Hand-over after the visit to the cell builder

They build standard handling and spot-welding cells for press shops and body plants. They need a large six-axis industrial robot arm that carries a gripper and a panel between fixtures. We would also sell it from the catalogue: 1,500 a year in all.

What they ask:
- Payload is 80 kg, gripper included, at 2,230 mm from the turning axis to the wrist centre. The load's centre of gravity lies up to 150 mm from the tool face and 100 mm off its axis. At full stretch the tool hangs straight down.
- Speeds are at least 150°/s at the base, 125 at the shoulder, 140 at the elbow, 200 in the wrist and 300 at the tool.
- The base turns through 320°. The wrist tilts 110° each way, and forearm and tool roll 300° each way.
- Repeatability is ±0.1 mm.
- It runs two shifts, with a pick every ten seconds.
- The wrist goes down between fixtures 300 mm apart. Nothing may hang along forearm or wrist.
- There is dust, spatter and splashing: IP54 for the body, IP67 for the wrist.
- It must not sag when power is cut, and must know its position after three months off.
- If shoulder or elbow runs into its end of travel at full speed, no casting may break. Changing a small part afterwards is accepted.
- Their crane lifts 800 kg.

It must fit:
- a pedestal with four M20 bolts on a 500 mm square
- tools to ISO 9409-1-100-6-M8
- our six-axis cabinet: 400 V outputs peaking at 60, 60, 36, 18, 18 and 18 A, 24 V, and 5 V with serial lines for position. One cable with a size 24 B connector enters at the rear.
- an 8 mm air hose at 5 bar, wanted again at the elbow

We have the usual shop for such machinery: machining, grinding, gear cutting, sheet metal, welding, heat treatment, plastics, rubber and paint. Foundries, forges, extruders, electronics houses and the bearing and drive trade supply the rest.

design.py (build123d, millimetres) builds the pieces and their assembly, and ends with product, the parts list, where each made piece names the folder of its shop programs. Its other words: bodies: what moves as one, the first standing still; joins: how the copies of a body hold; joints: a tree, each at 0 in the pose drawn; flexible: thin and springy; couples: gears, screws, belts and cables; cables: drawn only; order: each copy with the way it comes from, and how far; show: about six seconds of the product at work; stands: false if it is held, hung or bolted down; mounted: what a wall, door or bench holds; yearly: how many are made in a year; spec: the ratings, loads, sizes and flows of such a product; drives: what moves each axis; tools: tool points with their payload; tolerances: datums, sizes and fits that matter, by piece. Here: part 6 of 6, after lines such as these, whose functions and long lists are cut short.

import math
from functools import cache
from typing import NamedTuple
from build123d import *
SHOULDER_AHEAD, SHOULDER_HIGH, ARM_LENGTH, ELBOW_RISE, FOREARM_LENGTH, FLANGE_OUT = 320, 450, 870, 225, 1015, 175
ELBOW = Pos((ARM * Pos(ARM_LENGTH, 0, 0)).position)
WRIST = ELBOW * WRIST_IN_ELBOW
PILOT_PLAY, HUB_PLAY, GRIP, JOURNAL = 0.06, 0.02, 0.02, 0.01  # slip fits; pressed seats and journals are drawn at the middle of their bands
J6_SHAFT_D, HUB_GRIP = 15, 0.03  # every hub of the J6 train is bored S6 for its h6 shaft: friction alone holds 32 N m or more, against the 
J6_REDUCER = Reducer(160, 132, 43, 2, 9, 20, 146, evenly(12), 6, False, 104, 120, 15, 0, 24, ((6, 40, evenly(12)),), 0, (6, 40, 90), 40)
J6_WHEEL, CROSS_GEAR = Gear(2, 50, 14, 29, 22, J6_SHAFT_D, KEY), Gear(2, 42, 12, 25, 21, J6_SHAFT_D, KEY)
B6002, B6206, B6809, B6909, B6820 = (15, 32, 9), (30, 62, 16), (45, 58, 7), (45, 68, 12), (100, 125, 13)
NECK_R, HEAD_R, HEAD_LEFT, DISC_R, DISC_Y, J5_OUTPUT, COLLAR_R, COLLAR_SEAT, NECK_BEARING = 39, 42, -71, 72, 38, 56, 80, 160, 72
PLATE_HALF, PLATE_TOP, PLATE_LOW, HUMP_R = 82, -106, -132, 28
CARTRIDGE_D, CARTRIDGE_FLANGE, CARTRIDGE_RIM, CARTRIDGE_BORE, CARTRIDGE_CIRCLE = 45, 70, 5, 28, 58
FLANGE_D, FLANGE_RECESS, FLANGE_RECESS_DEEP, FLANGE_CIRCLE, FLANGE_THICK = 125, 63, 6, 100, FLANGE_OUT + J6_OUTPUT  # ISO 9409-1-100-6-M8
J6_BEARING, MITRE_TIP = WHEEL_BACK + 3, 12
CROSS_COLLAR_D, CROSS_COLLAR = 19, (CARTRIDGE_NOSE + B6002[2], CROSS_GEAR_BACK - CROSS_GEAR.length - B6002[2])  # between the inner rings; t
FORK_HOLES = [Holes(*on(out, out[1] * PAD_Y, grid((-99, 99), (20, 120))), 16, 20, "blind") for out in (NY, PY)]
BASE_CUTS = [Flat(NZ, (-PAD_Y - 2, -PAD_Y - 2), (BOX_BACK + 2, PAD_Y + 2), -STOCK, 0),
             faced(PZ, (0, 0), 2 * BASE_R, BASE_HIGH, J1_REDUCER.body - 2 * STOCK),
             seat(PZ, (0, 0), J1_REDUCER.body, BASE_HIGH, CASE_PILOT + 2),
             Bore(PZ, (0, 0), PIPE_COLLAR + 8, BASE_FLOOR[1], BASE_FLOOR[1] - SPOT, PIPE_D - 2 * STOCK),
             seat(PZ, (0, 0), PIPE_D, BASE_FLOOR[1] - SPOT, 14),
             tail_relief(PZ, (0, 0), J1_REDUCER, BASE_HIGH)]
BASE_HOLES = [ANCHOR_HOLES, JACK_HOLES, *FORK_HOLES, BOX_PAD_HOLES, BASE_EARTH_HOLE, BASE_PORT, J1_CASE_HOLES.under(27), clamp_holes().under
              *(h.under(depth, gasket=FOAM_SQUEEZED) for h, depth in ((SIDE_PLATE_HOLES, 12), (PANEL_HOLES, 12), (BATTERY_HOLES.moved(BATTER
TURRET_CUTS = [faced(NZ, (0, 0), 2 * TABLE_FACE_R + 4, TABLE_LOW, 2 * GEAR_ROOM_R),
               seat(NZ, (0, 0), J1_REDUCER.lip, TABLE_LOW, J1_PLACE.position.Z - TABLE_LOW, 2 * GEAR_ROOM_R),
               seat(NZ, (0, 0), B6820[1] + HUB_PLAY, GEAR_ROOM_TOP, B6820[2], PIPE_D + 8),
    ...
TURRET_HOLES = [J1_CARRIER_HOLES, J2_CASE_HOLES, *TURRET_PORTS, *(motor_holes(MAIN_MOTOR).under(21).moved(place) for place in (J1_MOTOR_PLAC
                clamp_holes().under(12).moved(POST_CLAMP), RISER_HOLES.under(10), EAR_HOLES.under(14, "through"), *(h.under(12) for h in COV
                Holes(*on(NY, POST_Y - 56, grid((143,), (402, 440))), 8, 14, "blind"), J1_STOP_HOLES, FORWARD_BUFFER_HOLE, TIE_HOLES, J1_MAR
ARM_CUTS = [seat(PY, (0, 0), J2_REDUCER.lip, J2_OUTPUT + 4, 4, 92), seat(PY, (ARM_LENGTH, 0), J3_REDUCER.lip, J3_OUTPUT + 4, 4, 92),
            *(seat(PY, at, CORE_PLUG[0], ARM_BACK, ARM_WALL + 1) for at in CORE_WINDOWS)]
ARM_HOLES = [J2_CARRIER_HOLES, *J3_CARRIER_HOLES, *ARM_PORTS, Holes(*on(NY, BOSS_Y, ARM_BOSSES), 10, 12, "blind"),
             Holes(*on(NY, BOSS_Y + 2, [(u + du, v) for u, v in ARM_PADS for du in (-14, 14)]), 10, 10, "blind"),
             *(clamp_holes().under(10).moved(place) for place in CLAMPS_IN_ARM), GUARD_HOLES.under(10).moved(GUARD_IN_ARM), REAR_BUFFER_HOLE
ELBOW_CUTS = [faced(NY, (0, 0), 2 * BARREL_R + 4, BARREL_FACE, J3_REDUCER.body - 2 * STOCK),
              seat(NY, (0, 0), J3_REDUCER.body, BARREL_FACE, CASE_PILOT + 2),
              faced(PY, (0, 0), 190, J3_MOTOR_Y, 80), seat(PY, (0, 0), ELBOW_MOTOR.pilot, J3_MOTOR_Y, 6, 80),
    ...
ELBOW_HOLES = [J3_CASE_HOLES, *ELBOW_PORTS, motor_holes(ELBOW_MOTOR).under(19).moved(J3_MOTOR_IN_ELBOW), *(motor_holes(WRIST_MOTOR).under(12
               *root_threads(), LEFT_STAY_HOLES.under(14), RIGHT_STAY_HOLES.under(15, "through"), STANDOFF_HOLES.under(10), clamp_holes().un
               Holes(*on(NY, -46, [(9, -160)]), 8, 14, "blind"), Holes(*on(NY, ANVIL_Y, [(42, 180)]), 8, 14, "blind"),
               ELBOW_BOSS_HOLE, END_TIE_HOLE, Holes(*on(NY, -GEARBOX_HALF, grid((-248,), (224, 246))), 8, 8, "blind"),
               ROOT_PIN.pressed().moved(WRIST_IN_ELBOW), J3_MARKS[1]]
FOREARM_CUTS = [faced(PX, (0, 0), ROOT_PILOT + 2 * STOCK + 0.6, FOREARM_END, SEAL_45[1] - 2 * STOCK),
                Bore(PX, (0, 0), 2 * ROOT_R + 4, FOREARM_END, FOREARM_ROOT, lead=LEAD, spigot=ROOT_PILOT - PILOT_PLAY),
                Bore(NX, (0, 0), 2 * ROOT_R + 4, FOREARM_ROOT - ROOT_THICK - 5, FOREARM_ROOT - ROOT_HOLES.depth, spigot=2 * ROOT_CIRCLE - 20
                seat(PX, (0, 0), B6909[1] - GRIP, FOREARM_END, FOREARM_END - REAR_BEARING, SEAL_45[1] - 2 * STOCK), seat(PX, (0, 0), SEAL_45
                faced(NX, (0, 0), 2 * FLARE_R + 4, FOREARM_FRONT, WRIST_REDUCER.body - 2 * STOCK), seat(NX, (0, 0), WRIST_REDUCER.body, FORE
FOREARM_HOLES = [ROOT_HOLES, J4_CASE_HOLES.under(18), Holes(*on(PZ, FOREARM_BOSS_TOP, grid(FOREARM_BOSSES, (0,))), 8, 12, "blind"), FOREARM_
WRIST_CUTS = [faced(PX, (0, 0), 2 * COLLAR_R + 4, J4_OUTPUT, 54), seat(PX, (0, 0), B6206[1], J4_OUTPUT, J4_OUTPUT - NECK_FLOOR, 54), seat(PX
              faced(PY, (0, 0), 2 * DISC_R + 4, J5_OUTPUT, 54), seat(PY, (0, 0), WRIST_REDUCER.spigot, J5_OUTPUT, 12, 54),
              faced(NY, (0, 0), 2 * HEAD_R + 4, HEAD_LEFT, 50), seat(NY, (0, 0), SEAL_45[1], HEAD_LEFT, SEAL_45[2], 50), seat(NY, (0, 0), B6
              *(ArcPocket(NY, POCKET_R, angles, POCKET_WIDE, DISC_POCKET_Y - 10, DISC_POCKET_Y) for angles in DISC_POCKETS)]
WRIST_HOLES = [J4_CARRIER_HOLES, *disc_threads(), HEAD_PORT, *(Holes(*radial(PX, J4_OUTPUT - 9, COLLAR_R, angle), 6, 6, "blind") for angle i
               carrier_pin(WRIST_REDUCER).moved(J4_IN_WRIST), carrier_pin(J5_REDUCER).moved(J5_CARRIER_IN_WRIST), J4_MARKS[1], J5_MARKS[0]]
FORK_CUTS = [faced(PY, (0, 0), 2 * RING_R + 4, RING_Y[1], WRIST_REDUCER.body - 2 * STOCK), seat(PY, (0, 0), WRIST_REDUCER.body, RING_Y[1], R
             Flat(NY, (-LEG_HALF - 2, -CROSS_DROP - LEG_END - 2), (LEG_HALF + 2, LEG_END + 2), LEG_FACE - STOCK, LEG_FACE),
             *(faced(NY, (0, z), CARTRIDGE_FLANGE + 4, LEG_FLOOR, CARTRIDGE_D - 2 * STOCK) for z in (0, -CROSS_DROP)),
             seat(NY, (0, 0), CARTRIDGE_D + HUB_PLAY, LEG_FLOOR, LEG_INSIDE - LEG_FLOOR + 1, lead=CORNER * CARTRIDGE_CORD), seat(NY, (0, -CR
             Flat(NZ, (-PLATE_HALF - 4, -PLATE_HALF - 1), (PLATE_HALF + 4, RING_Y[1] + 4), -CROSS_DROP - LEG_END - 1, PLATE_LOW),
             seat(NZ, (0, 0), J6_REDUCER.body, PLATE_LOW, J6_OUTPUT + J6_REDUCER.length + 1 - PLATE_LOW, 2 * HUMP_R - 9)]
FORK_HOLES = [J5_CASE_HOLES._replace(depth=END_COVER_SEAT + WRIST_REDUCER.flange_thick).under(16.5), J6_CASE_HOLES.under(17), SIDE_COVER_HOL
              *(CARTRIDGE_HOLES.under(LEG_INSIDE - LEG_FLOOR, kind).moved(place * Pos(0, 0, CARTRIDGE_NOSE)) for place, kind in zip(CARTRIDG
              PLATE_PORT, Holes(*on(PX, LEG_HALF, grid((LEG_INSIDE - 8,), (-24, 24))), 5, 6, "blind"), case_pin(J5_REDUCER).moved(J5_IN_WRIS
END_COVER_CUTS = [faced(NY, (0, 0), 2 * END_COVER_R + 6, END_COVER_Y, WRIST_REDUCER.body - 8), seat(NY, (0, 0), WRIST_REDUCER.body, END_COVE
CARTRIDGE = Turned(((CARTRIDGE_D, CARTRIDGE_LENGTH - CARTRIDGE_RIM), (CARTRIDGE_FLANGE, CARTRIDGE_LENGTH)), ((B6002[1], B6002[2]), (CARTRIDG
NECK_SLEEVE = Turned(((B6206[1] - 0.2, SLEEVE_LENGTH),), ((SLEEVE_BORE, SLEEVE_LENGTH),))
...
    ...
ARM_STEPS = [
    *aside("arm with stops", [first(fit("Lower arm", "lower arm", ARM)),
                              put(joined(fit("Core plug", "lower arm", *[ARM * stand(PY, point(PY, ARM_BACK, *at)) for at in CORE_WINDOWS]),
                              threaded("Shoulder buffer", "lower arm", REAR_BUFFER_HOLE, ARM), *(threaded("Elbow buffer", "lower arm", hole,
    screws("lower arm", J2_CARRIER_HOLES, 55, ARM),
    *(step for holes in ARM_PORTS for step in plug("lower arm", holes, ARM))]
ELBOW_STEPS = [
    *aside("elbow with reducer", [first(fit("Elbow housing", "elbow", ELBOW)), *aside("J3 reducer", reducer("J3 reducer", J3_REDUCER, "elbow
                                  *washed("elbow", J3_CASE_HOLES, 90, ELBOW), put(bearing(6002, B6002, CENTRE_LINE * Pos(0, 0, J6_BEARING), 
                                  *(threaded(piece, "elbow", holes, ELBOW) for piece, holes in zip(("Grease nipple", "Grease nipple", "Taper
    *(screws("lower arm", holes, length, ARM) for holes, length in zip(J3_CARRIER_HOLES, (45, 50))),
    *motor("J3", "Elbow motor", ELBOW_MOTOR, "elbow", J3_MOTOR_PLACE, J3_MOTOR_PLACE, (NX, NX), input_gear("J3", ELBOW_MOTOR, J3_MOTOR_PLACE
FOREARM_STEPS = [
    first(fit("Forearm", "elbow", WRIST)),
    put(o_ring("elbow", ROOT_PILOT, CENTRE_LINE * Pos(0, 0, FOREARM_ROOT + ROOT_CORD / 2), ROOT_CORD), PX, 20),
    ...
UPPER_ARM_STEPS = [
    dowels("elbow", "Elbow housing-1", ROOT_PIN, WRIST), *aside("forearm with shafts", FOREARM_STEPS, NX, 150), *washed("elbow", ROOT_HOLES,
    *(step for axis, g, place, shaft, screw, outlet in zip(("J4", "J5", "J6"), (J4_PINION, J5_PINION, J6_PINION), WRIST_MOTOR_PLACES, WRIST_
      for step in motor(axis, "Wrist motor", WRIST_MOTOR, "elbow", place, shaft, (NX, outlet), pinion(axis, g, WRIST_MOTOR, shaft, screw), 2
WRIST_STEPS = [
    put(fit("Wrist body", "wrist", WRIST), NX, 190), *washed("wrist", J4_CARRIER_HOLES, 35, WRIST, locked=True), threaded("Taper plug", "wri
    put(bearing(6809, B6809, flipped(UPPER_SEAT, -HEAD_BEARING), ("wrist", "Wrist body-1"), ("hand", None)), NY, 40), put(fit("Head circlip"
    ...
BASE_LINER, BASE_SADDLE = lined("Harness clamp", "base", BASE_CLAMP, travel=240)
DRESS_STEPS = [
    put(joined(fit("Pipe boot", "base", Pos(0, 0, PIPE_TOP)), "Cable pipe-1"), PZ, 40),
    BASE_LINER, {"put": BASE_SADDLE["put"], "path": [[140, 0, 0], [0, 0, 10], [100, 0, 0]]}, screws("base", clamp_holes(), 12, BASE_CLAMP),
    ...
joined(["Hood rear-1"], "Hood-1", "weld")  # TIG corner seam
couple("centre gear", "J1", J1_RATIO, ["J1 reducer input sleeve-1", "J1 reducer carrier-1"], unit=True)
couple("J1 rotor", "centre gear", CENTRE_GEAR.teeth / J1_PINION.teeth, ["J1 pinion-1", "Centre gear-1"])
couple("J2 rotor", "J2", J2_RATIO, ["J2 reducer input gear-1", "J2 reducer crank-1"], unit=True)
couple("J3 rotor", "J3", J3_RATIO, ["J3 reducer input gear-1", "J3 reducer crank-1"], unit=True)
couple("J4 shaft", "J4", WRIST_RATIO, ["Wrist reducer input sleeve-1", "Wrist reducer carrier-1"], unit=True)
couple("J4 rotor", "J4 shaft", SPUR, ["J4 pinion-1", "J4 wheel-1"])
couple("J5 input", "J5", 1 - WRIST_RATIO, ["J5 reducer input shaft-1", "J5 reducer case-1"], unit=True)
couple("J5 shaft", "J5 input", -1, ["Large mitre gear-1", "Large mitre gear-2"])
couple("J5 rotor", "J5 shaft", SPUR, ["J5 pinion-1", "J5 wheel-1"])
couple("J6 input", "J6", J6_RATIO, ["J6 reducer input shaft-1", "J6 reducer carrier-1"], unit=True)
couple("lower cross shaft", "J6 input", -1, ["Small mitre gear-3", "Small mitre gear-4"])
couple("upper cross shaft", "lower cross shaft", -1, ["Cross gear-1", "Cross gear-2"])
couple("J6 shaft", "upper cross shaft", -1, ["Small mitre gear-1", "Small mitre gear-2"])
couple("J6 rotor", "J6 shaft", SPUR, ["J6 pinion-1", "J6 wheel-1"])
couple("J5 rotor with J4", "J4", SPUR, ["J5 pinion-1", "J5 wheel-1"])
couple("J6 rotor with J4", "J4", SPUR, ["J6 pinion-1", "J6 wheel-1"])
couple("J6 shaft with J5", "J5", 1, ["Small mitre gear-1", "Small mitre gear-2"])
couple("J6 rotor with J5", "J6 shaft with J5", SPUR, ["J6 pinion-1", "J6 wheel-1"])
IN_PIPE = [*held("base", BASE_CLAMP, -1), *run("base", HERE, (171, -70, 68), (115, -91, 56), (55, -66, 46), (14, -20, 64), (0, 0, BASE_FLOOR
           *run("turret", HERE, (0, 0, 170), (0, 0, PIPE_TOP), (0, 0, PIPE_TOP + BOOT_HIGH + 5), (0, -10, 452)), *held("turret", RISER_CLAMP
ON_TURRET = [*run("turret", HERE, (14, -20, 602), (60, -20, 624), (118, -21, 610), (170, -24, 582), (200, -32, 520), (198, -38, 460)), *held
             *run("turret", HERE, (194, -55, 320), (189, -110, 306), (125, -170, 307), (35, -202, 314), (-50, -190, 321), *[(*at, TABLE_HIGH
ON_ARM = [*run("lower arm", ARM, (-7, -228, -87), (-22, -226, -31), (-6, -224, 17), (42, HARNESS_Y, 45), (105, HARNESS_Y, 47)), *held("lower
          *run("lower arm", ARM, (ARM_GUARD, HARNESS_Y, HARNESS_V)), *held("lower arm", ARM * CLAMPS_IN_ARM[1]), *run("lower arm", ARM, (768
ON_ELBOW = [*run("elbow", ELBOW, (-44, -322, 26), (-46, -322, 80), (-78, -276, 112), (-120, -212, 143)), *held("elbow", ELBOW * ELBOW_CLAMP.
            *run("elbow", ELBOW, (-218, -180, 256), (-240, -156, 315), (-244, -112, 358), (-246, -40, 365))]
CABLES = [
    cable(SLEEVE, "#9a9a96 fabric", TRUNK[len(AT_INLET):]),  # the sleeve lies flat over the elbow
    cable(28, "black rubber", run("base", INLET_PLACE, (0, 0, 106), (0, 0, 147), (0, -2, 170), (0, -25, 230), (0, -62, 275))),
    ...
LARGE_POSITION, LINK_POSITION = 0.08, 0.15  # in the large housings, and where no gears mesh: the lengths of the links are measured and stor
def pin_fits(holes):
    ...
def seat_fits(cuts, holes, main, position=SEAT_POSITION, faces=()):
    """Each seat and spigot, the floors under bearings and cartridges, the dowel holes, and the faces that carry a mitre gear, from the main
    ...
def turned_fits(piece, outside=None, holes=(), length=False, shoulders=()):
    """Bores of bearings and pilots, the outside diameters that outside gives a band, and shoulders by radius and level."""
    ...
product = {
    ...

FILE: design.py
    "tolerances": {
        "Base": seat_fits(BASE_CUTS, BASE_HOLES, 2, LINK_POSITION), "Turret": seat_fits(TURRET_CUTS, TURRET_HOLES, 1, LARGE_POSITION), "Lower arm": seat_fits(ARM_CUTS[:2], ARM_HOLES, 0, LINK_POSITION),
        "Elbow housing": seat_fits(ELBOW_CUTS, ELBOW_HOLES, 5, LARGE_POSITION), "Forearm": seat_fits(FOREARM_CUTS, FOREARM_HOLES, 6, LARGE_POSITION),
        "Wrist body": seat_fits(WRIST_CUTS, WRIST_HOLES, 1, faces=[(0, J5_OUTPUT, DISC_R - 4)]), "Tilting housing": seat_fits(FORK_CUTS, FORK_HOLES, 1, faces=[(J6_REDUCER.circle / 2, 0, PLATE_LOW)]),
        "End cover": seat_fits(END_COVER_CUTS, (), 1),
        "Base plate": {"general": "ISO 2768-mK", "features": pin_fits(BED.holes)},
        "Tool flange": turned_fits(TOOL_FLANGE, {FLANGE_D: "h8"}, FLANGE_HOLES), "Neck sleeve": turned_fits(NECK_SLEEVE, length=True),
        "Bearing cartridge": turned_fits(CARTRIDGE, {CARTRIDGE_D: "h6"}, length=True, shoulders=[(B6002[1] / 2 - 0.8, z) for _, z in CARTRIDGE.inside[:2]]),
        "Cross shaft": turned_fits(CROSS_ROD, {J6_SHAFT_D: "h6", CROSS_JOURNAL: "js6"}, shoulders=[(B6002[0] / 2 + 0.8, z - MITRE_TIP) for z in CROSS_COLLAR]),
        "J6 wheel": turned_fits(gear_blank(J6_WHEEL)), "Cross gear": turned_fits(gear_blank(CROSS_GEAR)),
        **{name: turned_fits(rod, {rod.outside[0][0]: "h6", rod.outside[0][0] + JOURNAL: band}) for name, rod, band in (("J4 shaft", J4_TUBE, "js6"), ("J5 shaft", J5_TUBE, "js5"), ("J6 shaft", J6_ROD, "js5"))}},
    "bodies": BODIES,
    "joins": JOINS,  # shaft seals and press nuts grip by rim and knurl, and are drawn at the size of their holes
    "joints": JOINTS,  # each range is the axis's own; the controller keeps the wrist off the base where they combine
    "couples": COUPLES,
    # Rated and peak torque: the motor's through its gearing at 85%, or the reducer's where that is less.
    "drives": [{"joint": axis, "by": DRIVES[axis], "rated": rated, "peak": peak, "speed": speed, "brake": True, **({"with": CARRIED[axis][-1]} if axis in CARRIED else {})} for axis, rated, peak, speed in (
        ("J1", 2700, 6750, 170), ("J2", 4070, 10900, 140), ("J3", 1568, 3920, 160), ("J4", 450, 1125, 230), ("J5", 450, 1125, 230), ("J6", 245, 612, 350))],
    "tools": [{"on": "Tool flange-1", "at": spot((WRIST * Pos(0, 0, -FLANGE_OUT)).position), "payload_kg": 80}],
    # All rails come from the control cabinet, through the inlet connector:
    #   400 V three-phase from the six-axis amplifier, 60 A peak for J1 and J2, 36 A for J3, 18 A for J4 to J6: three cores and earth of 4, 2.5 and 1 mm2 in each motor's 1,000 V power cable, to its plug of 70, 70 and 30 A
    #     The motors give 1.25, 1.17 and 0.9 N m an ampere, so their back EMF at the axes' top speeds is 302, 273 and 217 V; J2 holds the stretched arm with 20 A
    #   24 V, 5 A from the brake outputs: a pair in the same cable, to each brake
    #   5 V, 0.5 A from the amplifier's encoder ports, and one RS-485 pair an axis: the 6 mm cable to the M12 socket in each encoder's cap
    #   6 V from the four cells in the base, by the red lead to the inlet and on in each encoder cable, and back by its 0 V core and the black lead, keeps the turn counts with 40 microamps in all; the cells are changed yearly
    #   Earth from the inlet to a block in the base, a block on the turret and the lower arm's first clamp; the elbow has it through its four motors
    # The cabinet fuses its rails; the cells have a fuse of 0.5 A in their lead.
    # The two-channel stop buttons are on the cabinet and the pendant; they cut the 400 V and 24 V rails, and the springs apply the brakes.
    "cables": CABLES,
    "order": [*BASE_STEPS, *TURRET_STEPS, *ARM_STEPS, *ELBOW_STEPS, *UPPER_ARM_STEPS, *WRIST_STEPS, *DRESS_STEPS],  # turret and elbow housing are warmed for their blind bearings, and the harness is laid before its clamps
    "show": [{"move": {"J2": 95, "J3": 70, "J5": 25}, "seconds": 1.4}, {"move": {"J2": 60, "J3": 75, "J5": 60}, "seconds": 0.9},
             {"move": {"J1": 110, "J4": 90, "J5": 140, "J6": 180}, "seconds": 1.4}, {"move": {"J2": 100, "J3": 85, "J4": 0, "J5": 15, "J6": 360}, "seconds": 1.3},
             {"move": {"J1": 0, "J2": 0, "J3": 0, "J5": 0, "J6": 0}, "seconds": 1.8}],
    "spec": {"grams": 620000 + 77000, "volts": 400, "watts": 2500,  # the robot and its base plate
             "flows": [{"of": "air", "bar": 5, "in": spot(AIR_HOLES[0].points[0] + Vector(20, 0, 0)), "out": spot(ELBOW.position + AIR_HOLES[1].points[0] - Vector(20, 0, 0)), "bore": 5}]},
    "stands": False,
    "mounted": ["Base plate-1"],
}
